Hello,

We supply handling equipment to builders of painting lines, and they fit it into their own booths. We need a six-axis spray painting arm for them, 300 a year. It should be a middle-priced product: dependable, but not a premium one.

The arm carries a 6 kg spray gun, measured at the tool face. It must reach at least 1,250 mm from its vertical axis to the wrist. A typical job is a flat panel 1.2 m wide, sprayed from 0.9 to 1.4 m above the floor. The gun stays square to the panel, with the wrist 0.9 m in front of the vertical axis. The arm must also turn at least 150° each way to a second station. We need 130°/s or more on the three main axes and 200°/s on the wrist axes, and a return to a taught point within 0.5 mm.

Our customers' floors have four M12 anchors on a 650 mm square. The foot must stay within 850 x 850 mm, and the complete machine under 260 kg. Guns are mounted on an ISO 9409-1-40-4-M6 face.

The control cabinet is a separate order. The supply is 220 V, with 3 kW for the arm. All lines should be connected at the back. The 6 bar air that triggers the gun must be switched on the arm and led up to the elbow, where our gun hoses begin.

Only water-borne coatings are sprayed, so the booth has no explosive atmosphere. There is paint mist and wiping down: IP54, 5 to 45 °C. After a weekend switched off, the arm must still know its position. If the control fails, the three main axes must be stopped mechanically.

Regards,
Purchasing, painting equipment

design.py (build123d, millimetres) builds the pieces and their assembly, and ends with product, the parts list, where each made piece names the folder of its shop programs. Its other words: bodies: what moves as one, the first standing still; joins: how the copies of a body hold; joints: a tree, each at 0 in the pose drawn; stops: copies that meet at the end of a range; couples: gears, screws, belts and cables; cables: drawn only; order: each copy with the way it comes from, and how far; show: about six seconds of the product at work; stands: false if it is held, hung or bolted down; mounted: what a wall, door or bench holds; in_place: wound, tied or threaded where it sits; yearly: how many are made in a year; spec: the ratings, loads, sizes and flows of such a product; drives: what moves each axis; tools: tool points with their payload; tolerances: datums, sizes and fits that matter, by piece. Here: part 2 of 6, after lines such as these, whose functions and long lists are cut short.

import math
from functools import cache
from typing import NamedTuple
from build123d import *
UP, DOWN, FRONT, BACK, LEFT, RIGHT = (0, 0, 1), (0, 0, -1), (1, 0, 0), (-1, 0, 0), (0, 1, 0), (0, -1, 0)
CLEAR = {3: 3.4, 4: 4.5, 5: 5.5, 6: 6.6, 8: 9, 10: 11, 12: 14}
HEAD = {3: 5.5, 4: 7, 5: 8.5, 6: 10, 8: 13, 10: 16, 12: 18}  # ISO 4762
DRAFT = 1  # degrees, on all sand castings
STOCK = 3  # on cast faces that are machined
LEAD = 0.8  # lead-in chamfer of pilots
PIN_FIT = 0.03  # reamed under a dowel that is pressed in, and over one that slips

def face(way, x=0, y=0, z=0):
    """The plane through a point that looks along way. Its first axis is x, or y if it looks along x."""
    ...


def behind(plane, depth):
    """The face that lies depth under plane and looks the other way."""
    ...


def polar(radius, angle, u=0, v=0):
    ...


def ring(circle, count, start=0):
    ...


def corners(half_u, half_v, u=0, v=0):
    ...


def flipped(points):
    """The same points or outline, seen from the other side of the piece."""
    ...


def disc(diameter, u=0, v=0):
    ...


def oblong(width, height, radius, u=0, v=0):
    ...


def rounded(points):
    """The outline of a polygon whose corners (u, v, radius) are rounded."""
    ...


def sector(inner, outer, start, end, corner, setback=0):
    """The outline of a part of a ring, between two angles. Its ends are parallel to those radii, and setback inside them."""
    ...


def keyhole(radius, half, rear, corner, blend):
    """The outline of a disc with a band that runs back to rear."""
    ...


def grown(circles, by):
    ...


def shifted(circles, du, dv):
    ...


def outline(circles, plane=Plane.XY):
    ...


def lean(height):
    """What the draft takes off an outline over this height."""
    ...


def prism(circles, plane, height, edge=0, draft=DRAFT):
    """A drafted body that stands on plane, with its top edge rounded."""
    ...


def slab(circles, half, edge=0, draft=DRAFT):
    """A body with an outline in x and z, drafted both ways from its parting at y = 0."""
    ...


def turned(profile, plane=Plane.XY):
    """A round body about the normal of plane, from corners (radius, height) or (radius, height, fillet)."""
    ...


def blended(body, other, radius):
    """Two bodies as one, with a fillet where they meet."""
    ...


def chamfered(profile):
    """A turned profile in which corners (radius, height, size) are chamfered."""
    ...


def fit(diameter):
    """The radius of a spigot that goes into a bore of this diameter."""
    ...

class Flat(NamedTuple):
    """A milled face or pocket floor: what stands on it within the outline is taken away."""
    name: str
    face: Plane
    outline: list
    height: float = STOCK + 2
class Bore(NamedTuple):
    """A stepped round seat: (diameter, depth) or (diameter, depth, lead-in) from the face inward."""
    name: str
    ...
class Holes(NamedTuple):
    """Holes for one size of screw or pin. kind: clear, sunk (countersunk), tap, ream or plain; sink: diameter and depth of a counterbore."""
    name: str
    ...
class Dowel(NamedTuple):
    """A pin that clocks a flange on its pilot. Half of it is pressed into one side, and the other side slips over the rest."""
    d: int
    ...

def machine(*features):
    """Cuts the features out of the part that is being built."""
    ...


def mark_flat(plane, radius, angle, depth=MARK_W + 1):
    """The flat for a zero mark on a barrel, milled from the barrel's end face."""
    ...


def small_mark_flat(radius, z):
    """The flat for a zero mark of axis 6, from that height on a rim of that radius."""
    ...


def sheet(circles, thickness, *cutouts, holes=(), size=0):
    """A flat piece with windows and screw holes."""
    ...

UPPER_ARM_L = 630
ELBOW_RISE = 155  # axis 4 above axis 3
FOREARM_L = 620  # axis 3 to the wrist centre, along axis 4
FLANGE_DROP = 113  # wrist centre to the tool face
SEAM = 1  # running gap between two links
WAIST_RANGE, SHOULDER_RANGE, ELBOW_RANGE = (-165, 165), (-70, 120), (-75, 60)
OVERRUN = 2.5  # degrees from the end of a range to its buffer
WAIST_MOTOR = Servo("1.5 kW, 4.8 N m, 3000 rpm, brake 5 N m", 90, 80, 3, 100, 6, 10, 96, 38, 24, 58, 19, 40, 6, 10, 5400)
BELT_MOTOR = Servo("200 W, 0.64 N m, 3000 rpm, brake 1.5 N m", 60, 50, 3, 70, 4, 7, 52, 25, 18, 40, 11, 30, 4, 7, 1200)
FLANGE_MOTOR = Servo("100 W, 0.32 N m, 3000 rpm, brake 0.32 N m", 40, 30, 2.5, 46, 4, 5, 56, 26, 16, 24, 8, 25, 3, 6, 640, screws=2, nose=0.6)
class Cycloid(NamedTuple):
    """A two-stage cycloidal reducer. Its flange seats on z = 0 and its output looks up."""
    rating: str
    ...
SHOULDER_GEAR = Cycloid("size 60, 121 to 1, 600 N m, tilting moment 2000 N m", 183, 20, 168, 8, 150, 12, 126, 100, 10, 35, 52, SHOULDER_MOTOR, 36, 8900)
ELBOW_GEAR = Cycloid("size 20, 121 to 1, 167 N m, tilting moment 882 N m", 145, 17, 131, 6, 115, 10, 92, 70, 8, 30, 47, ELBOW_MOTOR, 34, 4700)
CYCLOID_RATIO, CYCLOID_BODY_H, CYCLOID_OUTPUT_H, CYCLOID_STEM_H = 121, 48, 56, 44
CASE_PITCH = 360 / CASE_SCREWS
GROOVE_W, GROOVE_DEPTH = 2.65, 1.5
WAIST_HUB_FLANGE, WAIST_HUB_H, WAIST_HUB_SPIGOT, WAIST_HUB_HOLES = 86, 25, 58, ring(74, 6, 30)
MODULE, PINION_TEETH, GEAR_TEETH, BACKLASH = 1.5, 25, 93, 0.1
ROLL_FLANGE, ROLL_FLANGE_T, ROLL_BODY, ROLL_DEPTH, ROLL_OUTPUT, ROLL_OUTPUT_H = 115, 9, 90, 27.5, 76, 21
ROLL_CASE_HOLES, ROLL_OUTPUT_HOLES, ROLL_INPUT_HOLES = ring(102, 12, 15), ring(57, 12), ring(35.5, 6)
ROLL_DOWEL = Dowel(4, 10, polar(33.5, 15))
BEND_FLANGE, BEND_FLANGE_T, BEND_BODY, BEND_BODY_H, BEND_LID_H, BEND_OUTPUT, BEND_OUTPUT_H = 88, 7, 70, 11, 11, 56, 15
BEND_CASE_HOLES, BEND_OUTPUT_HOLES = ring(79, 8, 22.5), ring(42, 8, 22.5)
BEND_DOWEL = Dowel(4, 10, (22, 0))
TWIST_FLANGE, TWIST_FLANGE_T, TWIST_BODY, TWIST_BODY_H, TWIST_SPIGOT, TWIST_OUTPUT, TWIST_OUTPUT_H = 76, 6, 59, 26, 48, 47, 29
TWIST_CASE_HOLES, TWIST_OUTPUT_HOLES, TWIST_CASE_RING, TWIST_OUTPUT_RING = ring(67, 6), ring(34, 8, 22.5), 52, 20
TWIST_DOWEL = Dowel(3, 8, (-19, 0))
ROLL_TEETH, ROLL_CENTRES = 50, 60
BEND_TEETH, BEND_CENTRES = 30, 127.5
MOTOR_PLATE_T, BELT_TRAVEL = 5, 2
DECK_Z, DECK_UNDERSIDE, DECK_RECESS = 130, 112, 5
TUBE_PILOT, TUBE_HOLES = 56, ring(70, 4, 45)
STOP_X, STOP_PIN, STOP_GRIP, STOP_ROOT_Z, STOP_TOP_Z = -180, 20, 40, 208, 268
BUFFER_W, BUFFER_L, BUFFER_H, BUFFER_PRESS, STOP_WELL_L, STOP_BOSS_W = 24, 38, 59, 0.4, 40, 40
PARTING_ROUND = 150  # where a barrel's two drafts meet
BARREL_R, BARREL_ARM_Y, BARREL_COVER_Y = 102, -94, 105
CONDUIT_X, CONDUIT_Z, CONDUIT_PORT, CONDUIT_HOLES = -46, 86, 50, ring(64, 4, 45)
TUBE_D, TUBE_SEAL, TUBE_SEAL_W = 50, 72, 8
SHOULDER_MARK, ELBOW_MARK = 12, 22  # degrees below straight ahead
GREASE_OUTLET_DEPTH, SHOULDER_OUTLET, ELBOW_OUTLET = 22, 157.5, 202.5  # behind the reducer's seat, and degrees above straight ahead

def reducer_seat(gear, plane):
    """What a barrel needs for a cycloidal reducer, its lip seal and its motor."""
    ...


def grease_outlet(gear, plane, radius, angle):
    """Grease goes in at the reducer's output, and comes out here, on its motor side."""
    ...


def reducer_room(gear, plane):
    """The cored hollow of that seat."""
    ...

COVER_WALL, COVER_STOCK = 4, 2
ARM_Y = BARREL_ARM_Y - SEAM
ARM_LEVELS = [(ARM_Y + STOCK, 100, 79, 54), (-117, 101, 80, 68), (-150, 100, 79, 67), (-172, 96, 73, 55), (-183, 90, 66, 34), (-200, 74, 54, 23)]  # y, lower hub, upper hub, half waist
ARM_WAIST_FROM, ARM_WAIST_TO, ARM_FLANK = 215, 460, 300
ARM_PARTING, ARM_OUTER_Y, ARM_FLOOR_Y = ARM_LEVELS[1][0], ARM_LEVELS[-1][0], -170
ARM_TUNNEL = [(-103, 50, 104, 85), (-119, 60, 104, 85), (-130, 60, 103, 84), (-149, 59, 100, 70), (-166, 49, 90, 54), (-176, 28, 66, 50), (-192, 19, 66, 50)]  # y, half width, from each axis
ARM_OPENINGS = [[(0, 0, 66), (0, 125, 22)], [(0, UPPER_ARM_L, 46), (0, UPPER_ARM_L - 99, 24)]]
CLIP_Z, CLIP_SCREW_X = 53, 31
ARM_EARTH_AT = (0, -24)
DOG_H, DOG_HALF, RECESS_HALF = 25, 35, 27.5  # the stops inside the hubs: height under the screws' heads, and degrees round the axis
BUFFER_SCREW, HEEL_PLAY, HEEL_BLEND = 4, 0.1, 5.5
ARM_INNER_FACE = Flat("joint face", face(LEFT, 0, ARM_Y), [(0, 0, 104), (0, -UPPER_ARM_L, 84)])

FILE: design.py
class HubStop(NamedTuple):
    """A steel dog, dowelled and screwed to a reducer's case, runs in a track in the arm's hub. In each end of the track sits a buffer
    of soft aluminium, whose tongue bears the drive's peak and is upset by a blow; it is then replaced"""
    gear: Cycloid
    screw: int  # the middle one of the dog's three
    swing: tuple  # of the dog in the hub
    dowel: Dowel
    width: float  # of the tongue
    height: float
    reach: float  # from the buffer's screw to its tip

    def angle(self):
        return CASE_PITCH * (self.screw + 0.5)

    def holes(self):
        return self.gear.case_holes()[self.screw - 1:self.screw + 2]

    def other_holes(self):
        return [hole for hole in self.gear.case_holes() if hole not in self.holes()]

    def dowels(self, middle=0):
        return [self.dowel._replace(at=polar(self.gear.circle / 2, middle + side * CASE_PITCH / 2)) for side in (-1, 1)]

    def walls(self):
        """The inner and the outer radius of the track."""
        return self.gear.body / 2 + 0.5, self.gear.flange / 2 + 1

    def radius(self):
        return sum(self.walls()) / 2

    def half(self):
        return self.radius() - self.walls()[0]

    def rake(self):
        """The buffer lies along a chord of the track, and the dog's end is square to it."""
        return math.degrees(math.asin(self.reach / 2 / self.radius()))

    def ends(self):
        return [self.angle() + end + way * (DOG_HALF + OVERRUN + 2 * self.rake()) for end, way in zip(self.swing, (-1, 1))]

    def floor(self):
        """From the reducer's seat to the floor of the track."""
        return self.gear.flange_t + DOG_H + self.gear.screw + 1

    def track(self, z):
        (inner, outer), (start, end) = self.walls(), [(*polar(self.radius() + 0.02, angle), self.half()) for angle in self.ends()]
        return Flat("track of the stop", face(LEFT, 0, BARREL_ARM_Y - self.floor(), z), flipped([start, (0, 0, outer), end, (0, 0, -inner)]), DOG_H)

    def buffer_taps(self, z):
        return Holes("buffer screws", self.track(z).face, flipped([polar(self.radius(), angle) for angle in self.ends()]), "tap", BUFFER_SCREW, 10)

    def dog(self):
        half = DOG_HALF + self.rake()
        return sector(self.walls()[0], self.gear.flange / 2, -half, half, 1, self.reach / 2)

    def dog_recess(self):
        """For the screws' heads; the two ends stand as high as they."""
        inner, outer = self.walls()
        return Flat("recess", face(UP, z=DOG_H), sector(inner - 12, outer + 12, -RECESS_HALF, RECESS_HALF, 7.5), self.gear.screw)

    def dog_holes(self):
        return Holes("case screws", face(UP, z=DOG_H), [polar(self.gear.circle / 2, k * CASE_PITCH) for k in (-1, 0, 1)], "clear", self.gear.screw, DOG_H + 1)

    def dog_dowel_holes(self):
        return Holes("dowels", face(UP, z=DOG_H), [dowel.at for dowel in self.dowels()], "ream", self.dowel.d + PIN_FIT, DOG_H + 1)

    def buffer(self):
        """A round heel that bears in the end of the track, and the tongue."""
        return shifted(keyhole(self.half() - HEEL_PLAY, self.width / 2, -self.reach - HEEL_PLAY, 0.5, HEEL_BLEND), HEEL_PLAY, 0)

    def buffer_hole(self):
        return Holes("screw", face(UP, z=self.height), [(0, 0)], "clear", BUFFER_SCREW, self.height + 1, (8, 4.5))


# At 148 degrees a second, stretched out with 6 kg, and with the rotor and the fall counted, the shoulder brings 195 J to its stop and the elbow 40 J.
# The tongues yield at 23 and 10 kN, where the drives' peaks are 17 and 6 kN; those blows upset them by 7 and 3 mm, at 40 and 16 kN.
SHOULDER_STOP = HubStop(SHOULDER_GEAR, 10, SHOULDER_RANGE, Dowel(8, 24, (0, 0)), 10, 22, 29)
ELBOW_STOP = HubStop(ELBOW_GEAR, 3, (-ELBOW_RANGE[1], -ELBOW_RANGE[0]), Dowel(6, 20, (0, 0)), 7, 14, 22)


def make_stop_dog(stop):
    with BuildPart() as dog:
        extrude(outline(stop.dog()), amount=DOG_H + stop.gear.screw)
        machine(stop.dog_recess(), stop.dog_holes(), stop.dog_dowel_holes())
    return dog.part


@cache
def make_hub_buffer(stop):
    with BuildPart() as buffer:
        extrude(outline(stop.buffer()), amount=stop.height)
        machine(stop.buffer_hole())
    return buffer.part


def hub_features(gear, z, inlet):
    """The cup that covers a reducer, and the floor that is screwed to its output."""
    depth, outside = CYCLOID_OUTPUT_H - SEAM, face(RIGHT, 0, ARM_FLOOR_Y, z)
    floor = ARM_Y - depth - ARM_FLOOR_Y
    return (Bore("cup and output pilot", face(LEFT, 0, ARM_Y, z), [(gear.flange + 3, gear.flange_t + gear.screw + 2), (gear.body + 4, depth - 5), (gear.output, depth, LEAD)]),
            Bore("screw face", outside.offset(STOCK), [(gear.out_circle + HEAD[gear.out_screw] + 4, STOCK)]),
            Holes("output screws", outside, gear.output_holes(), "clear", gear.out_screw, floor + 1),
            Holes("grease inlet", outside, [inlet], "tap", 10, floor + 3, fine=1))


ARM_LOWER_CUP, ARM_LOWER_FLOOR, ARM_LOWER_HOLES, ARM_LOWER_PORTS = hub_features(SHOULDER_GEAR, 0, (-15, -8))
ARM_UPPER_CUP, ARM_UPPER_FLOOR, ARM_UPPER_HOLES, ARM_UPPER_PORTS = hub_features(ELBOW_GEAR, UPPER_ARM_L, (0, -15))
ARM_TRACKS = [SHOULDER_STOP.track(0), ELBOW_STOP.track(UPPER_ARM_L)]
ARM_BUFFER_TAPS = [SHOULDER_STOP.buffer_taps(0), ELBOW_STOP.buffer_taps(UPPER_ARM_L)]
ARM_DOWEL_SLOTS = [gear.output_dowel().slot(cup.floor(2), facing=True) for gear, cup in ((SHOULDER_GEAR, ARM_LOWER_CUP), (ELBOW_GEAR, ARM_UPPER_CUP))]
ARM_EARTH_TAP = Holes("earth screw", ARM_LOWER_FLOOR.floor(), [ARM_EARTH_AT], "tap", 4, 8.5)
ARM_CLIP_TAP = Holes("conduit clip", face(RIGHT, 0, ARM_FLOOR_Y - STOCK - 1, CLIP_Z), [(CLIP_SCREW_X, 0)], "tap", 6, STOCK + 13, (14, STOCK + 3))
ARM_MARKS = [mark_flat(face(LEFT, 0, ARM_Y), ARM_LEVELS[0][1], SHOULDER_MARK), mark_flat(face(LEFT, 0, ARM_Y, UPPER_ARM_L), ARM_LEVELS[0][2] + 2, ELBOW_MARK)]


@cache
def arm_outside():
    sections = []
    for y, lower, upper, half in ARM_LEVELS:
        x = half + ARM_FLANK
        flank = [(x, ARM_WAIST_FROM, -ARM_FLANK), (x, ARM_WAIST_TO, -ARM_FLANK)]
        sections.append(outline([(0, 0, lower), *flank, (0, UPPER_ARM_L, upper), *[(-u, v, r) for u, v, r in flank[::-1]]], face(RIGHT, 0, y)))
    with BuildPart() as body:
        loft(sections, ruled=True)
    return body.part


@cache
def arm_room():
    """The tunnel for the conduit, with its two teardrop openings."""
    with BuildPart() as room:
        loft([outline(oblong(2 * half, UPPER_ARM_L - low - high, 14, 0, (UPPER_ARM_L + low - high) / 2), face(RIGHT, 0, y)) for y, half, low, high in ARM_TUNNEL], ruled=True)
        mouth, (_, half, low, high) = face(LEFT, 0, ARM_OUTER_Y - 5), ARM_TUNNEL[-3]
        between_hubs = prism(oblong(2 * half - 2, UPPER_ARM_L - low - high - 2, 14, 0, (high - low - UPPER_ARM_L) / 2), mouth, 45, draft=0)
        for opening in ARM_OPENINGS:
            add(prism(flipped(opening), mouth, ARM_FLOOR_Y - STOCK - ARM_OUTER_Y + 5))
            add(prism(flipped(opening), mouth, 42) & between_hubs)
    return room.part


def arm_cups():  # as cast
    cups = []
    for cup in (ARM_LOWER_CUP, ARM_UPPER_CUP):
        (wide, step), (narrow, depth), _ = cup.steps
        r0, r1 = wide / 2 - STOCK, narrow / 2 - STOCK
        cups.append(turned([(0, 5), (r0 + 0.5, 5), (r0 - 0.5, STOCK - step, 3), (r1 + 0.5, STOCK - step), (r1 - 0.5, 2 - depth, 3), (0, 2 - depth)], cup.face))
    return cups


def make_upper_arm():
    with BuildPart() as arm:
        add(arm_outside())
        add([arm_room(), *arm_cups()], mode=Mode.SUBTRACT)
        machine(ARM_INNER_FACE, ARM_LOWER_CUP, ARM_UPPER_CUP, ARM_LOWER_FLOOR, ARM_UPPER_FLOOR, *ARM_MARKS)
        machine(ARM_LOWER_HOLES, ARM_UPPER_HOLES, ARM_LOWER_PORTS, ARM_UPPER_PORTS, ARM_CLIP_TAP)
        machine(*ARM_TRACKS, *ARM_DOWEL_SLOTS, ARM_EARTH_TAP)
        machine(*ARM_BUFFER_TAPS)
    return arm.part


# ---------------------------------------------------------------- Elbow: origin on axis 3, in the middle plane

ELBOW_R, ELBOW_WALL, ELBOW_LID_Y = 80.5, 7, 102
BOX_REAR, BOX_FRONT, BOX_HALF_W, BOX_HALF_H, BOX_KEEL, NOSE_R = -93, 120, 68, 62, 4, 62
ELBOW_NECK = [(-72, -32, 22), (72, -32, 22), (110, 122, 22), (-93, 122, 22)]
ELBOW_NECK_HALF, ELBOW_NECK_EDGE = 54, 14
BOX_EDGE, ELBOW_NECK_BLEND, WEB_BLEND = 14, 5, 8
BOSS_X, BOSS_Y, BOSS_Z, BOSS_R, BOSS_ROOT_R = 7, BARREL_ARM_Y, 147, 39, 47
BOSS_WEB, BOSS_WEB_L = [(BOSS_X, BOSS_Z, 22), (0, 40, 39)], 82  # ties the boss to the barrel
TOP_PADS, TOP_PAD_L, TOP_PAD_HALF, TOP_PAD_H = (-25, 71), 44, 42, 6
ROLL_SEAT_X, ROLL_WALL_X, ROLL_MOTOR_X = 108, 90, 39
ROLL_PLATE_SCREWS = corners(46, 12, 0, -39)  # about the motor's axis, seen from behind
ROLL_PLATE_TOP, JACK_Y, JACK_L, JACK_BOSS_H = 62, 38, 30, 42  # two screws in the roof press the plate down and tighten the belt
LOOM_LUG_X, LOOM_LUG_Z, LOOM_LUG = -84, 44, (40, 18, 16)  # it hangs in the rear opening and carries the loom bracket: its face, its screws above axis 4, its width, height and length
SPINE_W, SPINE_H = 18, 10  # a rib under the roof, which feeds that lug and the front pad in the mould
LID_R, LID_H, LID_EDGE = 77, 35, 11
LID_SCREWS = ring(2 * LID_R - 12, 4)
ROLL_MARK = 192  # degrees from y

ELBOW_FACE = face(RIGHT, 0, BARREL_ARM_Y)
LID_FACE = face(LEFT, 0, ELBOW_LID_Y)
NOSE_FACE = face(FRONT, BOX_FRONT, 0, ELBOW_RISE)
REAR_FACE = face(BACK, BOX_REAR, 0, ELBOW_RISE)
BOSS_FACE = face(RIGHT, BOSS_X, BOSS_Y, BOSS_Z)
ROLL_MOTOR_FACE = face(BACK, ROLL_MOTOR_X + MOTOR_PLATE_T, 0, ELBOW_RISE - ROLL_CENTRES)
REAR_OPENING, REAR_SCREWS = oblong(116, 106, 22), corners(57, 51)
ELBOW_REDUCER_SEAT, ELBOW_REDUCER_TAPS, ELBOW_MOTOR_SEAT, ELBOW_MOTOR_TAPS = reducer_seat(ELBOW_GEAR, ELBOW_FACE)
ELBOW_GREASE_OUTLET = grease_outlet(ELBOW_GEAR, ELBOW_FACE, ELBOW_R - 1, ELBOW_OUTLET)
ELBOW_DOWEL_SLOT = ELBOW_GEAR.case_dowel().slot(ELBOW_FACE)
ELBOW_JACK_TAPS = Holes("belt jacks", face(UP, ROLL_MOTOR_X + MOTOR_PLATE_T / 2, 0, ELBOW_RISE + BOX_HALF_H), [(0, JACK_Y), (0, -JACK_Y)], "tap", 6, JACK_BOSS_H + 3, (8, JACK_BOSS_H - 15))
ELBOW_ARM_FACE = Flat("reducer face", ELBOW_FACE, disc(2 * ELBOW_R + 4))
ELBOW_LID_FACE = Flat("lid face", LID_FACE, disc(2 * ELBOW_R + 4))
ELBOW_LID_TAPS = Holes("lid screws", LID_FACE, LID_SCREWS, "tap", 5, 14)
ELBOW_NOSE = Flat("nose", NOSE_FACE, disc(2 * NOSE_R + 12))
ELBOW_ROLL_SEAT = Bore("seat of the roll reducer", NOSE_FACE, [(ROLL_FLANGE + 1, BOX_FRONT - ROLL_SEAT_X), (ROLL_BODY, BOX_FRONT - ROLL_SEAT_X + ROLL_DEPTH + 2, LEAD)])
ELBOW_ROLL_TAPS = Holes("roll reducer screws", ELBOW_ROLL_SEAT.floor(), ROLL_CASE_HOLES, "tap", 4, 13)
ELBOW_REAR = Flat("rear face", REAR_FACE, oblong(2 * BOX_HALF_W + 6, 2 * (BOX_HALF_H + BOX_KEEL) + 6, 6), 6)
ELBOW_REAR_TAPS = Holes("rear cover screws", REAR_FACE, REAR_SCREWS, "tap", 4, 11)
ELBOW_PLATE_SEAT = Flat("seat of the motor plate", ROLL_MOTOR_FACE, oblong(114, 50, 10.5, 0, -40.5))
ELBOW_PLATE_TAPS = Holes("motor plate screws", ROLL_MOTOR_FACE, ROLL_PLATE_SCREWS, "tap", 4, 13)
LOOM_LUG_FACE = face(BACK, LOOM_LUG_X, 0, ELBOW_RISE + LOOM_LUG_Z)
ELBOW_LUG_SEAT = Flat("seat of the loom bracket", LOOM_LUG_FACE, oblong(LOOM_LUG[0] + 24, 32, 10.5, 0, 7.5))
ELBOW_LUG_TAPS = Holes("loom bracket screws", LOOM_LUG_FACE, [(-10, 0), (10, 0)], "tap", 5, 9)
ELBOW_BOSS = Flat("conduit boss", BOSS_FACE, disc(2 * BOSS_R + 4))
ELBOW_CONDUIT_PORT = Bore("conduit port", BOSS_FACE, [(CONDUIT_PORT, 14, LEAD)])
ELBOW_CONDUIT_TAPS = Holes("conduit plate screws", BOSS_FACE, CONDUIT_HOLES, "tap", 4, 12)
ELBOW_PADS = Flat("valve pads", face(UP, z=ELBOW_RISE + BOX_HALF_H + TOP_PAD_H), oblong(TOP_PADS[1] - TOP_PADS[0] + TOP_PAD_L + 8, 2 * TOP_PAD_HALF + 8, 4, sum(TOP_PADS) / 2))
ELBOW_PAD_TAPS = Holes("valve pads", ELBOW_PADS.face, [(x, y) for x in TOP_PADS for y in (-28, 28)], "tap", 6, 6)
ELBOW_MARKS = [mark_flat(ELBOW_FACE, ELBOW_R + lean(BARREL_ARM_Y), -ELBOW_MARK), mark_flat(NOSE_FACE, NOSE_R + 0.5, ROLL_MARK)]


def elbow_neck(inset):
    with BuildPart() as body:
        add(slab(grown(rounded(ELBOW_NECK), -inset), ELBOW_NECK_HALF - inset))
        ends = body.edges().group_by(Axis.Y)
        chamfer(ends[0] + ends[-1], ELBOW_NECK_EDGE - 0.6 * inset)
        levels = body.edges().group_by(Axis.Y)
        fillet([edge for k in (0, 2, -3, -1) for edge in levels[k]], ELBOW_NECK_BLEND)
    return body.part


@cache
def elbow_outside():
    arm_l, lid_l, rear, front = STOCK - BARREL_ARM_Y, STOCK + ELBOW_LID_Y, BOX_REAR - STOCK - 1, BOX_FRONT + STOCK
    with BuildPart() as body:
        top, keel = BOX_HALF_H + 0.5, -BOX_HALF_H - BOX_KEEL - 0.5
        side = [(0, keel, 20), (BOX_HALF_W, keel + lean(BOX_HALF_W), BOX_EDGE), (BOX_HALF_W, top - lean(BOX_HALF_W), BOX_EDGE)]
        add(prism(rounded(side + [(0, top, 20)] + [(-u, v, r) for u, v, r in side[:0:-1]]), face(FRONT, rear, 0, ELBOW_RISE), front + 20 - rear, draft=0))
        add(slab(oblong(front + 20 - rear, 4 * BOX_HALF_H, 9, (front + 20 + rear) / 2, ELBOW_RISE), 2 * BOX_HALF_W), mode=Mode.INTERSECT)
        add(turned([(0, STOCK), (NOSE_R, STOCK), (NOSE_R, -1), (NOSE_R + 36, -37), (NOSE_R + 36, -300), (0, -300)], NOSE_FACE), mode=Mode.INTERSECT)
        barrel = turned([(0, -arm_l), (ELBOW_R - lean(arm_l), -arm_l), (ELBOW_R, 0, PARTING_ROUND), (LID_R + 0.5, lid_l), (0, lid_l)], face(LEFT))
        web = prism(BOSS_WEB, face(RIGHT, 0, -20), BOSS_WEB_L - 20, 12)
        add(blended(barrel, blended(elbow_neck(0), web, WEB_BLEND), ELBOW_NECK_BLEND))
        root = BOSS_Y + BOX_HALF_W
        add(turned([(0, STOCK), (BOSS_R, STOCK), (BOSS_R + 1, -8, 10), (BOSS_ROOT_R - 4, root + 1, 8), (BOSS_ROOT_R + 3, root - 1), (0, root - 1)], BOSS_FACE))
        for x in TOP_PADS:
            add(slab(oblong(TOP_PAD_L, TOP_PAD_H + STOCK + 8, 3, x, ELBOW_RISE + BOX_HALF_H + (TOP_PAD_H + STOCK - 6) / 2), TOP_PAD_HALF, 2))
    return body.part

@cache
def elbow_room():
    depth, rear = ELBOW_LID_Y - BARREL_ARM_Y - ELBOW_GEAR.motor_depth - STOCK, BOX_REAR + 14
    with BuildPart() as room:
        add(turned([(0, -depth), (ELBOW_R - ELBOW_WALL - 1, -depth, 5), (LID_R - ELBOW_WALL + 1, 10), (0, 10)], LID_FACE))
        add(slab(oblong(ROLL_WALL_X - rear, 2 * (BOX_HALF_H - ELBOW_WALL) + BOX_KEEL, 7, (ROLL_WALL_X + rear) / 2, ELBOW_RISE - BOX_KEEL / 2), BOX_HALF_W - ELBOW_WALL, 5))
        add(split(elbow_neck(ELBOW_WALL), face(BACK, ROLL_WALL_X - 4), mode=Mode.PRIVATE))
        for u, v in LID_SCREWS:  # the bosses run down to the wall that feeds them, but for the one over the looms' way
            length = 24 if LID_FACE.from_local_coords((u, v, 0)).Z > LID_R / 2 else depth + 1
            add(prism(disc(16, u, v), LID_FACE.offset(-length), length + 16, draft=0), mode=Mode.SUBTRACT)
        add(prism(REAR_OPENING, REAR_FACE.offset(-22), 35, draft=0))
        ledge = ROLL_WALL_X - ROLL_MOTOR_X
        for y in (-52, 52):  # ledges of the motor plate
            add(prism(oblong(28, 36, 6, y, -39), ROLL_MOTOR_FACE.offset(-ledge), ledge + STOCK, draft=0), mode=Mode.SUBTRACT)
        for side in (-1, 1):  # bosses of the belt jacks
            add(prism(oblong(14, 34, 6.5, 0, side * (JACK_Y + 10)), behind(ELBOW_JACK_TAPS.face, 0), JACK_BOSS_H, draft=0), mode=Mode.SUBTRACT)
        width, height, length = LOOM_LUG
        add(prism(oblong(width, height + 10, 6, 0, 5), behind(LOOM_LUG_FACE.offset(STOCK), 0), length + STOCK, 3, draft=0), mode=Mode.SUBTRACT)
        roof = face(FRONT, LOOM_LUG_X + length / 2, 0, ELBOW_RISE + BOX_HALF_H - ELBOW_WALL)
        add(prism(oblong(SPINE_W, 2 * SPINE_H, 5), roof, TOP_PADS[1] - TOP_PAD_L / 3 - roof.origin.X, 4, draft=0), mode=Mode.SUBTRACT)
        r, flange_r, step = ROLL_BODY / 2 - STOCK, ROLL_FLANGE / 2 - STOCK, ROLL_SEAT_X - BOX_FRONT + STOCK
        add(turned([(0, 10), (flange_r, 10), (flange_r, step), (r, step), (r, -40), (0, -40)], NOSE_FACE))
        r = CONDUIT_PORT / 2 - STOCK
        add(turned([(0, 10), (r, 10), (r, -12), (BOSS_R - 9, -20), (BOSS_R - 3, -44), (0, -44)], BOSS_FACE))
        add(prism([(BOSS_X, BOSS_Z, 15), (BOSS_X / 2, ELBOW_R + 27, 21)], face(RIGHT), BOSS_WEB_L - ELBOW_WALL - 1, 6))  # behind the web
        add(reducer_room(ELBOW_GEAR, ELBOW_FACE))
    return room.part


def make_elbow_housing():
    with BuildPart() as elbow:
        add(elbow_outside())
        add(elbow_room(), mode=Mode.SUBTRACT)
        machine(ELBOW_ARM_FACE, ELBOW_REDUCER_SEAT, ELBOW_REDUCER_TAPS, ELBOW_BOSS, ELBOW_CONDUIT_PORT, ELBOW_CONDUIT_TAPS)
        machine(ELBOW_LID_FACE, ELBOW_LID_TAPS, ELBOW_MOTOR_SEAT, ELBOW_MOTOR_TAPS, ELBOW_NOSE, ELBOW_ROLL_SEAT, ELBOW_ROLL_TAPS)
        machine(ELBOW_REAR, ELBOW_REAR_TAPS, ELBOW_PLATE_SEAT, ELBOW_PLATE_TAPS, ELBOW_PADS, ELBOW_PAD_TAPS, *ELBOW_MARKS)
        machine(*ELBOW_GREASE_OUTLET, ELBOW_DOWEL_SLOT, ELBOW_JACK_TAPS, ELBOW_LUG_SEAT, ELBOW_LUG_TAPS)
    return elbow.part


LID_RIM = Flat("rim", face(DOWN), disc(2 * LID_R + 4))
LID_HOLES = Holes("screws", face(UP, z=LID_H + 1), LID_SCREWS, "clear", 5, LID_H + 2, (13, LID_H + 1 - 12))
REAR_COVER, REAR_COVER_T, REAR_COVER_EDGE = oblong(2 * BOX_HALF_W - 2, 2 * BOX_HALF_H - 2, BOX_EDGE - 1), 6, 3
REAR_COVER_HOLES = Holes("screws", face(UP, z=REAR_COVER_T), REAR_SCREWS, "sunk", 4, REAR_COVER_T + 1)
REAR_COVER_PORT = Holes("air outlet", REAR_COVER_HOLES.face, [(-36, -28)], "plain", 14, REAR_COVER_T + 1)


@cache
def lid_outside():
    return turned([(0, -COVER_STOCK), (LID_R, -COVER_STOCK), (LID_R - 1, LID_H - LID_EDGE, 8), (LID_R - LID_EDGE, LID_H, 2), (0, LID_H)])


@cache
def lid_room():
    r, top = LID_R - COVER_WALL - 1, LID_H - COVER_WALL - 1
    with BuildPart() as room:
        add(turned([(0, -COVER_STOCK - 1), (r, -COVER_STOCK - 1), (r - 1, LID_H - LID_EDGE - 2, 4), (LID_R - LID_EDGE - 2, top, 3), (0, top)]))
        for u, v in LID_SCREWS:
            add(prism(disc(22, u, v), face(DOWN, z=LID_H), LID_H + 10, draft=2 * DRAFT), mode=Mode.SUBTRACT)
    return room.part


@cache
def make_elbow_lid():
    with BuildPart() as lid:
        add(lid_outside())
        add(lid_room(), mode=Mode.SUBTRACT)
        machine(LID_RIM, LID_HOLES)
    return lid.part


def make_elbow_cover():
    with BuildPart() as cover:
        extrude(outline(REAR_COVER), amount=REAR_COVER_T)
        fillet(cover.edges().group_by(Axis.Z)[-1], REAR_COVER_EDGE)
        machine(REAR_COVER_HOLES, REAR_COVER_PORT)
    return cover.part


# ---------------------------------------------------------------- Collar and forearm tube: along z from their rear faces

COLLAR_X, COLLAR_D, COLLAR_L, COLLAR_SPIGOT_L = BOX_FRONT + 2, 123, 19, 5
COLLAR_SEAT = ROLL_SEAT_X + ROLL_OUTPUT_H - COLLAR_X
SLEEVE_SEAT, SLEEVE_D, SLEEVE_BORE, SLEEVE_L = 28, 27, 22, 90
SLEEVE_FLANGE, SLEEVE_RECESS = 42, 3  # shut in between the collar and the reducer's output
FOREARM_D, FOREARM_BORE, FOREARM_SEAT, FOREARM_FLANGE, FOREARM_FLANGE_T = 93, 80, 82, 119, 12
FORK_NECK_X, FORK_SPIGOT_L = -212, 32  # behind the wrist centre
FOREARM_X = COLLAR_X + COLLAR_L
FOREARM_TUBE_L = FOREARM_L + FORK_NECK_X - FOREARM_X
FOREARM_SCREWS = ring(107, 12, 15)
FOREARM_DOWEL = Dowel(4, 16, (0, -53.5))
FORK_JOINT = [15 + 30 * k for k in range(12)]  # angles of the radial screws

COLLAR = chamfered([(ROLL_BODY / 2 + 1.5, 0), (COLLAR_D / 2, 0, LEAD), (COLLAR_D / 2, COLLAR_L, 1.5), (fit(FOREARM_SEAT), COLLAR_L),
                    (fit(FOREARM_SEAT), COLLAR_L + COLLAR_SPIGOT_L, LEAD), (SLEEVE_SEAT / 2, COLLAR_L + COLLAR_SPIGOT_L, LEAD),
                    (SLEEVE_SEAT / 2, COLLAR_SEAT + SLEEVE_RECESS, LEAD), (SLEEVE_FLANGE / 2 + 0.5, COLLAR_SEAT + SLEEVE_RECESS), (SLEEVE_FLANGE / 2 + 0.5, COLLAR_SEAT),
                    (ROLL_OUTPUT / 2, COLLAR_SEAT), (ROLL_OUTPUT / 2, COLLAR_SEAT - 2.5, 0.5), (ROLL_BODY / 2 + 1.5, COLLAR_SEAT - 2.5)])
COLLAR_HOLES = Holes("output screws", face(UP, z=COLLAR_L + COLLAR_SPIGOT_L), ROLL_OUTPUT_HOLES, "clear", 4, COLLAR_L + COLLAR_SPIGOT_L - COLLAR_SEAT + 1, (8, 7))
COLLAR_TAPS = Holes("forearm screws", face(UP, z=COLLAR_L), FOREARM_SCREWS, "tap", 5, 14.5)
COLLAR_DOWEL_HOLES = [ROLL_DOWEL.hole(COLLAR_HOLES.face, pressed=True, depth=COLLAR_HOLES.depth), FOREARM_DOWEL.hole(COLLAR_TAPS.face, pressed=True)]
COLLAR_MARK = mark_flat(face(UP, z=COLLAR_L), COLLAR_D / 2, ROLL_MARK, COLLAR_L + 0.5)
FOREARM = chamfered([(FOREARM_SEAT / 2, 0, LEAD), (FOREARM_FLANGE / 2, 0, LEAD), (FOREARM_FLANGE / 2, FOREARM_FLANGE_T, 1), (FOREARM_D / 2, FOREARM_FLANGE_T, 2),
                     (FOREARM_D / 2, FOREARM_TUBE_L, 0.5), (FOREARM_SEAT / 2, FOREARM_TUBE_L, LEAD), (FOREARM_SEAT / 2, FOREARM_TUBE_L - FORK_SPIGOT_L - 2),
                     (FOREARM_BORE / 2, FOREARM_TUBE_L - FORK_SPIGOT_L - 3), (FOREARM_BORE / 2, COLLAR_SPIGOT_L + 3), (FOREARM_SEAT / 2, COLLAR_SPIGOT_L + 2)])
FOREARM_HOLES = Holes("collar screws", face(DOWN), FOREARM_SCREWS, "clear", 5, FOREARM_FLANGE_T + 1)
FOREARM_DOWEL_HOLE = FOREARM_DOWEL.hole(FOREARM_HOLES.face, facing=True, depth=FOREARM_HOLES.depth)


def radial(name, plane, radius, *sizes):
    """One hole at each angle of the joint between tube and fork."""
    return [Holes(name, Plane(plane.location * Rot(0, 0, angle) * Pos(radius, 0, 0) * Rot(0, 90, 0)), [(0, 0)], *sizes) for angle in FORK_JOINT]


FOREARM_JOINT_HOLES = radial("fork screws", face(UP, z=FOREARM_TUBE_L - FORK_SPIGOT_L / 2), FOREARM_D / 2, "sunk", 4, 7)


def make_collar():
    with BuildPart() as collar:
        add(turned(COLLAR))
        machine(COLLAR_HOLES, COLLAR_TAPS, *COLLAR_DOWEL_HOLES, COLLAR_MARK)
    return collar.part


def make_forearm_tube():
    with BuildPart() as tube:
        add(turned(FOREARM))
        machine(FOREARM_HOLES, FOREARM_DOWEL_HOLE, *FOREARM_JOINT_HOLES)
    return tube.part


# ---------------------------------------------------------------- Fork: origin at the wrist centre

CHEEK_R, CHEEK_HALF_H, CHEEK_Y, CHEEK_FLOOR_Y, FORK_GAP, FORK_GAP_X, FORK_REAR_X = 57, 46, 62, 46, 35, -86, -186
BELLY = [(-199, -41, 37, 26, 2), (-184, -62, 52, 17, 13), (-170, -62, 53, 17, 13), (-88, -44, 53, 17, 2)]  # x, keel, half width, corner, and its rise from the keel
FORK_WALL, FORK_BORE = 7, 62
FORK_CORNER = 14  # the full corners of the motor's room feed the cheeks
TRUNNION_PILOT, TRUNNION_HOLES = 58, ring(72, 4, 45)
BEND_PLATE_SCREWS = [(x, z) for x in (-38, 49) for z in (-24, 24)]  # about the motor's axis
FORK_COVER_SCREWS = [(51.5, 0)] + [(x, z) for x in (-88, -176) for z in (-39.5, 39.5)]


CHEEK = keyhole(CHEEK_R, CHEEK_HALF_H, FORK_REAR_X, 10, 50)
CHEEK_POCKET = keyhole(46, 34, FORK_REAR_X + 12, 9, 30)
BEND_MOTOR_FACE = face(LEFT, -BEND_CENTRES, CHEEK_FLOOR_Y)
FORK_FACES = [Flat("cover face", face(way, 0, way[1] * CHEEK_Y), grown(CHEEK, 3)) for way in (LEFT, RIGHT)]
FORK_POCKETS = [Flat("pocket", face(way, 0, way[1] * CHEEK_FLOOR_Y), CHEEK_POCKET, CHEEK_Y - CHEEK_FLOOR_Y) for way in (LEFT, RIGHT)]
FORK_COVER_TAPS = [Holes("cover screws", flat.face, FORK_COVER_SCREWS, "tap", 4, 9) for flat in FORK_FACES]
FORK_FLOOR_T = CHEEK_FLOOR_Y - FORK_GAP
FORK_REDUCER_SEAT = Bore("reducer pilot", FORK_POCKETS[0].face, [(BEND_BODY, FORK_FLOOR_T + 1, LEAD)])
FORK_REDUCER_TAPS = Holes("reducer screws", FORK_POCKETS[0].face, BEND_CASE_HOLES, "tap", 4, FORK_FLOOR_T + 2)
FORK_PLATE_TAPS = Holes("motor plate screws", BEND_MOTOR_FACE, BEND_PLATE_SCREWS, "tap", 4, FORK_FLOOR_T + 2)
FORK_TRUNNION_SEAT = Bore("trunnion pilot", FORK_POCKETS[1].face, [(TRUNNION_PILOT, FORK_FLOOR_T + 1, LEAD)])
FORK_TRUNNION_TAPS = Holes("trunnion screws", FORK_POCKETS[1].face, TRUNNION_HOLES, "tap", 4, FORK_FLOOR_T + 2)
FORK_CLIP_TAP = Holes("cable clip", FORK_POCKETS[1].face, [(-72, 4)], "tap", 4, 7.2)
FORK_SHOULDER = face(BACK, FORK_NECK_X)
FORK_SPIGOT = chamfered([(0, 0), (fit(FOREARM_SEAT), 0), (fit(FOREARM_SEAT), FORK_SPIGOT_L, LEAD), (0, FORK_SPIGOT_L)])
FORK_JOINT_TAPS = radial("tube screws", FORK_SHOULDER.offset(FORK_SPIGOT_L / 2), FOREARM_SEAT / 2, "tap", 4, 13)
BRACKET_T = 3  # the sheet of all cable brackets
NECK_SEAT_ANGLES, NECK_SCREW_ANGLES, NECK_SCREW_R = (20, 70), (30, 60), 36  # the forearm bracket's foot is let into the spigot's end; angles from y, its screws between the radial ones
FORK_BRACKET_SEAT = Flat("seat of the forearm bracket", FORK_SHOULDER.offset(FORK_SPIGOT_L - BRACKET_T), flipped(sector(FORK_BORE / 2 - 5, FOREARM_SEAT / 2 + 5, *NECK_SEAT_ANGLES, 3.5)), BRACKET_T + 1)
FORK_BRACKET_TAPS = Holes("forearm bracket screws", FORK_BRACKET_SEAT.face, flipped([polar(NECK_SCREW_R, angle) for angle in NECK_SCREW_ANGLES]), "tap", 3, 8.5)
FORK_MARK = mark_flat(FORK_FACES[0].face, CHEEK_R + 0.5, 0, CHEEK_Y - FORK_GAP + 0.5)


def belly(inset):
    """The swelling under the wrist's motor."""
    with BuildPart() as body:
        sections = []
        for x, keel, half, corner, rise in BELLY:
            half, keel, corner = half - 2.4 * inset, keel + inset, corner - 1.5 * inset
            section = rounded([(half + 2, 20, 8), (-2 - half, 20, 8), (-half, keel + rise, corner), (0, keel, 20 + 2 * rise), (half, keel + rise, corner)])
            sections.append(outline(section, face(FRONT, min(x + inset / 2, FORK_GAP_X - 2 - inset))))
        loft(sections, ruled=True)
    return body.part


@cache
def fork_outside():
    r, spigot_r = FOREARM_D / 2, FOREARM_SEAT / 2 + COVER_STOCK
    with BuildPart() as body:
        add(slab(grown(CHEEK, lean(CHEEK_Y)), CHEEK_Y + COVER_STOCK))
        add(belly(0))
        neck_l = FORK_REAR_X - FORK_NECK_X + 4
        add(turned([(0, -neck_l), (r, -neck_l), (r, COVER_STOCK), (spigot_r, COVER_STOCK), (spigot_r, FORK_SPIGOT_L + COVER_STOCK), (0, FORK_SPIGOT_L + COVER_STOCK)], FORK_SHOULDER))
    return body.part


@cache
def fork_room():
    front, rear = FORK_GAP_X - FORK_WALL, FORK_REAR_X + FORK_WALL + 1
    with BuildPart() as room:
        with BuildSketch():  # the gap between the cheeks
            with Locations((FORK_GAP_X + 80, 0)):
                RectangleRounded(160, 2 * FORK_GAP, 5)
        extrude(amount=75, both=True)
        add(slab(oblong(front - rear, 2 * (CHEEK_HALF_H - FORK_WALL), FORK_CORNER, (front + rear) / 2), FORK_GAP, 4, draft=0))
        add(belly(FORK_WALL + 0.5))
        add(turned([(0, -40), (FORK_BORE / 2, -40), (FORK_BORE / 2, FORK_SPIGOT_L + 10), (0, FORK_SPIGOT_L + 10)], FORK_SHOULDER))
        window = BELT_MOTOR.size + 2 * BELT_TRAVEL
        add(prism(oblong(window + 2, window - 1, 5, -BEND_CENTRES), face(LEFT, 0, 20), 35, draft=0))
        add(prism(oblong(window + 12, window - 1, 5, -BEND_CENTRES - 5), face(RIGHT, 0, -20), 35, draft=0))
        for pocket, seat in zip(FORK_POCKETS, (FORK_REDUCER_SEAT, FORK_TRUNNION_SEAT)):
            add(prism(grown(CHEEK_POCKET, -COVER_STOCK), pocket.face.offset(COVER_STOCK), 25, draft=0))
            add(prism(disc(seat.steps[0][0] - 2 * STOCK), pocket.face.offset(-16), 22, draft=0))
    return room.part


def make_fork():
    with BuildPart() as fork:
        add(fork_outside())
        add(fork_room(), mode=Mode.SUBTRACT)
        add(prism(disc(FOREARM_D + 10), FORK_SHOULDER, FORK_SPIGOT_L + 10, draft=0) - turned(FORK_SPIGOT, FORK_SHOULDER), mode=Mode.SUBTRACT)
        machine(*FORK_FACES, *FORK_POCKETS, *FORK_COVER_TAPS, FORK_REDUCER_SEAT, FORK_REDUCER_TAPS, FORK_PLATE_TAPS)
        machine(FORK_TRUNNION_SEAT, FORK_TRUNNION_TAPS, FORK_CLIP_TAP, *FORK_JOINT_TAPS, FORK_BRACKET_SEAT, FORK_BRACKET_TAPS, FORK_MARK)
    return fork.part


FORK_COVER = grown(CHEEK, -0.5)
FORK_COVER_T, FORK_COVER_WALL = 5, 4
FORK_COVER_STEPS = [(keyhole(42, 29, -181, 9, 14), 14), (keyhole(30, 19.5, -149, 9, 8), 22)]  # outline, height
FORK_COVER_RIM = Flat("rim", face(DOWN), grown(CHEEK, 2))
FORK_COVER_HOLES = Holes("screws", face(UP, z=FORK_COVER_T), FORK_COVER_SCREWS, "sunk", 4, FORK_COVER_T + 1)


@cache
def fork_cover_outside():
    with BuildPart() as body:
        add(prism(FORK_COVER, face(UP, z=-COVER_STOCK), FORK_COVER_T + COVER_STOCK, 1))
        level = FORK_COVER_T
        for circles, height in FORK_COVER_STEPS:
            add(prism(circles, face(UP, z=level), height - level, 3, draft=10))
            level = height
    return body.part


@cache
def fork_cover_room():
    with BuildPart() as room:
        for (circles, height), inset in zip(FORK_COVER_STEPS, (3, 2)):
            add(prism(grown(circles, -inset), face(UP, z=-COVER_STOCK - 1), height - FORK_COVER_WALL + COVER_STOCK + 1, 2, draft=10))
    return room.part


def make_fork_cover():
    with BuildPart() as cover:
        add(fork_cover_outside())
        add(fork_cover_room(), mode=Mode.SUBTRACT)
        machine(FORK_COVER_RIM, FORK_COVER_HOLES)
    return cover.part


# ---------------------------------------------------------------- Wrist body: origin at the wrist centre, the tool points down

WRIST_HALF, BLOCK_HALF, BLOCK_TOP, BLOCK_BOTTOM = 33.5, 44, 60, -70
WRIST_ROOM, WRIST_ROOM_Z = oblong(72, 45, 5), -52
WRIST_BEARING, BEARING_PRESS = (50, 65, 7), 0.03  # bore, outside and width; the outer ring is pressed in, the inner one floats on the trunnion
WRIST_PICK_UP = 26  # a bore that is cut with the output's pilot, and on which the bearing's seat is centred
ADAPTER_T, ADAPTER_SPIGOT, ADAPTER_H = 4, 58, 14
CAP, CAP_T, CAP_EDGE, CAP_SCREWS = oblong(2 * BLOCK_HALF - 1, 2 * WRIST_HALF, 5), 5, 1, corners(37.5, 27.5)
WRIST_SIDES = [Flat("side", face(way, 0, way[1] * WRIST_HALF), oblong(2 * CHEEK_R + 8, 154, 5)) for way in (LEFT, RIGHT)]
WRIST_TOP = Flat("cap seat", face(UP, z=BLOCK_TOP), grown(CAP, 4), 6)
WRIST_BOTTOM = Flat("adapter seat", face(DOWN, z=BLOCK_BOTTOM), grown(CAP, 4), 6)
WRIST_OUTPUT_SEAT = Bore("output pilot", WRIST_SIDES[0].face, [(BEND_OUTPUT, WRIST_HALF - CHEEK_FLOOR_Y + BEND_OUTPUT_H, 0.5), (WRIST_PICK_UP, 13)])
WRIST_BEARING_SEAT = Bore("bearing seat", WRIST_SIDES[1].face, [(WRIST_BEARING[1] - BEARING_PRESS, WRIST_BEARING[2], 0.5), (WRIST_BEARING[1] - 5, 13)])
WRIST_OUTPUT_HOLES = Holes("output screws", face(RIGHT, 0, 21), BEND_OUTPUT_HOLES, "clear", 4, 11, (8, 5))
WRIST_DOWEL_HOLE = BEND_DOWEL.hole(WRIST_OUTPUT_SEAT.floor(), facing=True, pressed=True, depth=WRIST_OUTPUT_HOLES.depth)
WRIST_ADAPTER_SEAT = Bore("adapter pilot", WRIST_BOTTOM.face, [(ADAPTER_SPIGOT, WRIST_ROOM_Z - BLOCK_BOTTOM, LEAD)])
WRIST_ADAPTER_TAPS = Holes("flange reducer screws", WRIST_BOTTOM.face, TWIST_CASE_HOLES, "tap", 4, 12)
WRIST_CAP_TAPS = Holes("cap screws", WRIST_TOP.face, CAP_SCREWS, "tap", 4, 9)
CAP_HOLES = Holes("screws", face(UP, z=CAP_T), CAP_SCREWS, "sunk", 4, CAP_T + 1)
WRIST_MARK = mark_flat(WRIST_SIDES[0].face, CHEEK_R - 0.2, 0)


@cache
def wrist_outside():
    half, top, bottom, blend = BLOCK_HALF, BLOCK_TOP + STOCK, BLOCK_BOTTOM - STOCK, 5
    z = math.sqrt((CHEEK_R + blend + 0.1) ** 2 - (half + blend) ** 2)
    front = [(half - 2, bottom + 2, 2), (half + blend, -z, -blend), (0, 0, CHEEK_R), (half + blend, z, -blend), (half - 2, top - 2, 2)]
    with BuildPart() as body:
        add(slab(grown(front + [(-u, v, r) for u, v, r in front[::-1]], lean(WRIST_HALF / 2)), WRIST_HALF + COVER_STOCK))
    return body.part


@cache
def wrist_room():
    with BuildPart() as room:
        add(prism(WRIST_ROOM, face(UP, z=WRIST_ROOM_Z), BLOCK_TOP - WRIST_ROOM_Z + 10, draft=0))
        add(prism(disc(ADAPTER_SPIGOT - 2 * STOCK), face(DOWN, z=WRIST_ROOM_Z), WRIST_ROOM_Z - BLOCK_BOTTOM + 10, draft=0))
        add(prism(disc(WRIST_BEARING[1] - 5 - 2 * STOCK), face(RIGHT, 0, -10), WRIST_HALF, draft=0))
    return room.part


def make_wrist_body():
    with BuildPart() as wrist:
        add(wrist_outside())
        add(wrist_room(), mode=Mode.SUBTRACT)
        machine(*WRIST_SIDES, WRIST_TOP, WRIST_BOTTOM, WRIST_OUTPUT_SEAT, WRIST_BEARING_SEAT, WRIST_ADAPTER_SEAT)
        machine(WRIST_OUTPUT_HOLES, WRIST_DOWEL_HOLE, WRIST_ADAPTER_TAPS, WRIST_CAP_TAPS, WRIST_MARK)
    return wrist.part


def make_wrist_cap():
    with BuildPart() as cap:
        extrude(outline(CAP), amount=CAP_T)
        fillet(cap.edges().group_by(Axis.Z)[-1], CAP_EDGE)
        machine(CAP_HOLES)
    return cap.part


# ---------------------------------------------------------------- Tool flange and conduit plate, along z, and the turned pieces inside the joints

GEAR_W = 16
GEAR = chamfered([(WAIST_HUB_SPIGOT / 2, 0, LEAD), (MODULE * (GEAR_TEETH + 2) / 2, 0, 0.5), (MODULE * (GEAR_TEETH + 2) / 2, GEAR_W, 0.5), (WAIST_HUB_SPIGOT / 2, GEAR_W, LEAD)])
GEAR_HOLES = Holes("hub screws", face(UP, z=GEAR_W), WAIST_HUB_HOLES, "clear", 5, GEAR_W + 1, (10, 6))
PINION_HUB, PINION_HUB_L, PINION_L = 30, 18, 36
PINION = chamfered([(WAIST_MOTOR.shaft_d / 2, 0, 0.5), (PINION_HUB / 2, 0, 0.5), (PINION_HUB / 2, PINION_HUB_L), (MODULE * (PINION_TEETH + 2) / 2, PINION_HUB_L, 0.5),
                    (MODULE * (PINION_TEETH + 2) / 2, PINION_L, LEAD), (WAIST_MOTOR.shaft_d / 2, PINION_L, 0.5)])
END_WASHER, END_WASHER_T = 27, 3
TUBE_FLANGE, TUBE_FLANGE_T, TUBE_BORE, TUBE_L = 79, 6, 40, 139
TUBE_PILOT_L, TUBE_GROOVE_Z = DECK_Z - DECK_UNDERSIDE - 1, 8
TUBE = chamfered([(TUBE_BORE / 2, -TUBE_FLANGE_T, 1.5), (TUBE_FLANGE / 2, -TUBE_FLANGE_T, LEAD), (TUBE_FLANGE / 2, 0, 0.5), (fit(TUBE_PILOT), 0), (fit(TUBE_PILOT), TUBE_PILOT_L, LEAD),
                  (TUBE_D / 2, TUBE_PILOT_L), (TUBE_D / 2, TUBE_L, 1.5), (TUBE_BORE / 2, TUBE_L, 1.5)])
TUBE_GROOVE_D = TUBE_PILOT - 2 * GROOVE_DEPTH
TUBE_FLANGE_HOLES = Holes("flange screws", face(DOWN, z=-TUBE_FLANGE_T), TUBE_HOLES, "clear", 5, TUBE_FLANGE_T + 1)
SLEEVE_GRIP, SLEEVE_PRESS = COLLAR_L + COLLAR_SPIGOT_L - COLLAR_SEAT - SLEEVE_RECESS, 0.08
SLEEVE = chamfered([(SLEEVE_BORE / 2, 0, 1), ((SLEEVE_SEAT + SLEEVE_PRESS) / 2, 0, 0.3), ((SLEEVE_SEAT + SLEEVE_PRESS) / 2, SLEEVE_GRIP), (SLEEVE_FLANGE / 2, SLEEVE_GRIP, 0.3),
                    (SLEEVE_FLANGE / 2, SLEEVE_GRIP + SLEEVE_RECESS - 0.2, 0.3), (SLEEVE_D / 2, SLEEVE_GRIP + SLEEVE_RECESS - 0.2), (SLEEVE_D / 2, SLEEVE_L, 0.5), (SLEEVE_BORE / 2, SLEEVE_L, 1)])
TRUNNION_FLANGE, TRUNNION_FLANGE_T, TRUNNION_BORE, TRUNNION_SHOULDER = 84, 6, 42, CHEEK_FLOOR_Y - WRIST_HALF - 0.3
TRUNNION_L, JOURNAL_D = TRUNNION_SHOULDER + WRIST_BEARING[2], WRIST_BEARING[0] - 0.03
TRUNNION = chamfered([(TRUNNION_BORE / 2, -TRUNNION_FLANGE_T, 3), (TRUNNION_FLANGE / 2, -TRUNNION_FLANGE_T, LEAD), (TRUNNION_FLANGE / 2, 0, 0.5), (fit(TRUNNION_PILOT), 0),
                      (fit(TRUNNION_PILOT), FORK_FLOOR_T, LEAD), (JOURNAL_D / 2 + 2, FORK_FLOOR_T), (JOURNAL_D / 2 + 2, TRUNNION_SHOULDER), (JOURNAL_D / 2, TRUNNION_SHOULDER),
                      (JOURNAL_D / 2, TRUNNION_L, 0.5), (TRUNNION_BORE / 2, TRUNNION_L, 1.5)])
TRUNNION_FLANGE_HOLES = Holes("flange screws", face(DOWN, z=-TRUNNION_FLANGE_T), TRUNNION_HOLES, "clear", 4, TRUNNION_FLANGE_T + 1)  # it finds its place in the bearing, within its pilot's play, before they are tightened
STOP_PIN_L = STOP_GRIP + STOP_TOP_Z - STOP_ROOT_Z
STOP_PIN_PROFILE = chamfered([(0, 0), (fit(STOP_PIN), 0, 1), (fit(STOP_PIN), STOP_PIN_L, 1), (0, STOP_PIN_L)])
ADAPTER_BORE, ADAPTER_RECESS = 22, 3.5
ADAPTER = chamfered([(TWIST_SPIGOT / 2, -ADAPTER_T, 0.5), (TWIST_FLANGE / 2, -ADAPTER_T, 0.3), (TWIST_FLANGE / 2, 0, 0.3), (fit(ADAPTER_SPIGOT), 0), (fit(ADAPTER_SPIGOT), ADAPTER_H, LEAD),
                     (FLANGE_MOTOR.pilot / 2, ADAPTER_H, 0.5), (FLANGE_MOTOR.pilot / 2, ADAPTER_H - ADAPTER_RECESS), (ADAPTER_BORE / 2, ADAPTER_H - ADAPTER_RECESS),
                     (ADAPTER_BORE / 2, ADAPTER_RECESS - ADAPTER_T), (TWIST_SPIGOT / 2, ADAPTER_RECESS - ADAPTER_T)])
ADAPTER_HOLES = Holes("reducer screws", face(DOWN, z=-ADAPTER_T), TWIST_CASE_HOLES, "clear", 4, ADAPTER_T + 1)
ADAPTER_TAPS = Holes("motor screws", face(UP, z=ADAPTER_H), FLANGE_MOTOR.holes(), "tap", 4, 9)
# The tool face is that of ISO 9409-1-40-4-M6.
TOOL_CIRCLE, TOOL_SPIGOT, TOOL_SPIGOT_H, TOOL_RECESS, TOOL_RECESS_H, TOOL_PIN, TOOL_RIM, TOOL_LIP = 40, 50, 6, 25, 6, 6, 56, 1.5
TOOL_T = FLANGE_DROP + BLOCK_BOTTOM - ADAPTER_T - TWIST_OUTPUT_H
TOOL_FLANGE = chamfered([(0, 0), (TWIST_OUTPUT / 2, 0), (TWIST_OUTPUT / 2, -TOOL_LIP, 0.4), (TOOL_RIM / 2, -TOOL_LIP, 0.4), (TOOL_RIM / 2, TOOL_T - TOOL_SPIGOT_H, 0.5), (fit(TOOL_SPIGOT), TOOL_T - TOOL_SPIGOT_H),
                         (fit(TOOL_SPIGOT), TOOL_T, 0.5), (TOOL_RECESS / 2, TOOL_T, 0.5), (TOOL_RECESS / 2, TOOL_T - TOOL_RECESS_H), (0, TOOL_T - TOOL_RECESS_H)])
TOOL_FACE = face(UP, z=TOOL_T)
TOOL_TAPS = Holes("tool screws", TOOL_FACE, ring(TOOL_CIRCLE, 4, 45), "tap", 6, TOOL_T + TOOL_LIP + 2)
TOOL_PIN_HOLE = Holes("tool dowel", TOOL_FACE, ring(TOOL_CIRCLE, 1), "ream", TOOL_PIN, 6)
TOOL_HOLES = Holes("output screws", TOOL_FACE, TWIST_OUTPUT_HOLES, "clear", 3, TOOL_T + 1, (6, 3.5))
TOOL_DOWEL_HOLE = TWIST_DOWEL.hole(face(DOWN), facing=True)
TOOL_MARK = small_mark_flat(TOOL_RIM / 2, -TOOL_LIP - 0.25)
CONDUIT_PLATE_D, CONDUIT_PLATE_T, CONDUIT_PLATE_PILOT, CONDUIT_THREAD = 76, 6, 5, (40, 1.5)

CONDUIT_PLATE = chamfered([(CONDUIT_THREAD[0] / 2, -CONDUIT_PLATE_PILOT), (CONDUIT_PORT / 2 - 0.1, -CONDUIT_PLATE_PILOT, 0.5), (CONDUIT_PORT / 2 - 0.1, 0), (CONDUIT_PLATE_D / 2, 0, 0.3),
                           (CONDUIT_PLATE_D / 2, CONDUIT_PLATE_T, 1.2), (CONDUIT_THREAD[0] / 2, CONDUIT_PLATE_T)])
CONDUIT_PLATE_HOLES = Holes("screws", face(UP, z=CONDUIT_PLATE_T), CONDUIT_HOLES, "sunk", 4, CONDUIT_PLATE_T + 1)


def gear_outline(teeth):
    """Involute teeth of 20 degrees; one is centred on x."""
    pitch_r = MODULE * teeth / 2
    base_r, root_r, tip_r = pitch_r * math.cos(math.radians(20)), pitch_r - 1.25 * MODULE, pitch_r + MODULE

    def half(r):
        roll, at_pitch = math.acos(min(1, base_r / r)), math.radians(20)
        return math.degrees((math.pi * MODULE - 2 * BACKLASH) / (4 * pitch_r) + math.tan(at_pitch) - at_pitch - math.tan(roll) + roll)

    start_r, step = root_r + 0.35 * MODULE, 360 / teeth
    with BuildLine() as tooth:
        for side in (-1, 1):
            ThreePointArc(*[polar(r, side * half(r)) for r in (start_r, pitch_r, tip_r)])
        Line(polar(tip_r, -half(tip_r)), polar(tip_r, half(tip_r)))
        ThreePointArc(polar(start_r, half(start_r)), polar(root_r, step / 2), polar(start_r, step - half(start_r)))
    return Face(Wire([edge.rotate(Axis.Z, k * step) for k in range(teeth) for edge in tooth.edges()]))


def keyway_reach(motor):
    """From the axis to the floor of a DIN 6885 keyway in a hub."""
    return motor.shaft_d / 2 + 0.4 * motor.key + 0.4


def cut_keyway(motor, start, end):
    with Locations((0, 0, start)):
        Box(keyway_reach(motor), motor.key, end - start, align=(Align.MIN, Align.CENTER, Align.MIN), mode=Mode.SUBTRACT)


def make_centre_gear():
    with BuildPart() as gear:
        extrude(gear_outline(GEAR_TEETH), amount=GEAR_W, dir=UP)
        add(turned(GEAR), mode=Mode.INTERSECT)
        machine(GEAR_HOLES)
    return gear.part


def make_pinion():
    with BuildPart() as pinion:
        extrude(gear_outline(PINION_TEETH), amount=PINION_L, dir=UP)
        add(turned(PINION), mode=Mode.INTERSECT)
        cut_keyway(WAIST_MOTOR, 0, PINION_L)
    return pinion.part


def make_end_washer():
    return sheet(disc(END_WASHER), END_WASHER_T, disc(CLEAR[WAIST_MOTOR.end_screw()]))


def make_stop_pin():
    with BuildPart() as pin:
        add(turned(STOP_PIN_PROFILE))
    return pin.part


def make_stop_buffer():
    """It grips the pin, and the well keeps its thick sides toward the lug."""
    return sheet(oblong(BUFFER_W, BUFFER_L, BUFFER_W / 2 - 0.5), BUFFER_H, disc(STOP_PIN - BUFFER_PRESS))


def make_centre_tube():
    with BuildPart() as tube:
        add(turned(TUBE))
        with BuildSketch(face(UP, z=TUBE_GROOVE_Z)):
            Circle(TUBE_PILOT)
            Circle(TUBE_GROOVE_D / 2, mode=Mode.SUBTRACT)
        extrude(amount=GROOVE_W / 2, both=True, mode=Mode.SUBTRACT)
        machine(TUBE_FLANGE_HOLES)
    return tube.part


def make_cable_sleeve():
    with BuildPart() as sleeve:
        add(turned(SLEEVE))
    return sleeve.part


def make_trunnion():
    with BuildPart() as trunnion:
        add(turned(TRUNNION))
        machine(TRUNNION_FLANGE_HOLES)
    return trunnion.part


def make_motor_adapter():
    with BuildPart() as adapter:
        add(turned(ADAPTER))
        machine(ADAPTER_HOLES, ADAPTER_TAPS)
    return adapter.part


def make_tool_flange():
    with BuildPart() as flange:
        add(turned(TOOL_FLANGE))
        machine(TOOL_TAPS, TOOL_PIN_HOLE, TOOL_HOLES, TOOL_DOWEL_HOLE, TOOL_MARK)
    return flange.part


def make_conduit_plate():
    with BuildPart() as plate:
        add(turned(CONDUIT_PLATE))
        machine(CONDUIT_PLATE_HOLES)
    return plate.part


# ---------------------------------------------------------------- Zero marks; motor plates, panel, bracket, gaskets and battery board

MOTOR_PLATE_BORE = BELT_MOTOR.pilot + 0.2
MOTOR_PLATE_TAPS = Holes("motor screws", face(UP, z=MOTOR_PLATE_T), BELT_MOTOR.holes(), "tap", BELT_MOTOR.screw, MOTOR_PLATE_T + 2)
ROLL_PLATE_SIDE = [(32, -32, 6), (32, 15, 4), (55, 15, 6), (55, ROLL_PLATE_TOP, 8), (24, ROLL_PLATE_TOP, 4), (24, 37, 14)]
ROLL_PLATE = rounded(ROLL_PLATE_SIDE + [(-u, v, r) for u, v, r in ROLL_PLATE_SIDE[::-1]])
BEND_PLATE = oblong(101, 63, 8, 6)


class Connector(NamedTuple):
    """A heavy-duty connector of series B, by the distance between the screws of its bulkhead housing."""
    rating: str
    span: float
    at: tuple
    grams: int

    def window(self):
        return oblong(36, self.span - 23, 3)

    def holes(self):
        return corners(16, self.span / 2)

    def body(self):
        return oblong(43, self.span - 10, 6)


SIGNAL_CONNECTOR = Connector("10B with hood and gland M32, 42 crimp contacts 10 A", 83, (64, 31), 570)
POWER_CONNECTOR = Connector("24B with hood and gland M32, modules with 6 contacts 40 A 690 V, 16 contacts 16 A 400 V and 17 contacts 10 A, earthed frame", 130, (8, 0), 860)
CONNECTORS, PANEL_T = (SIGNAL_CONNECTOR, POWER_CONNECTOR), 4
HATCH_AT, HATCH, HATCH_WINDOW, HATCH_SCREWS = (-55, -12), oblong(70, 128, 6), oblong(54, 102, 3), corners(29, 57)  # the battery cover
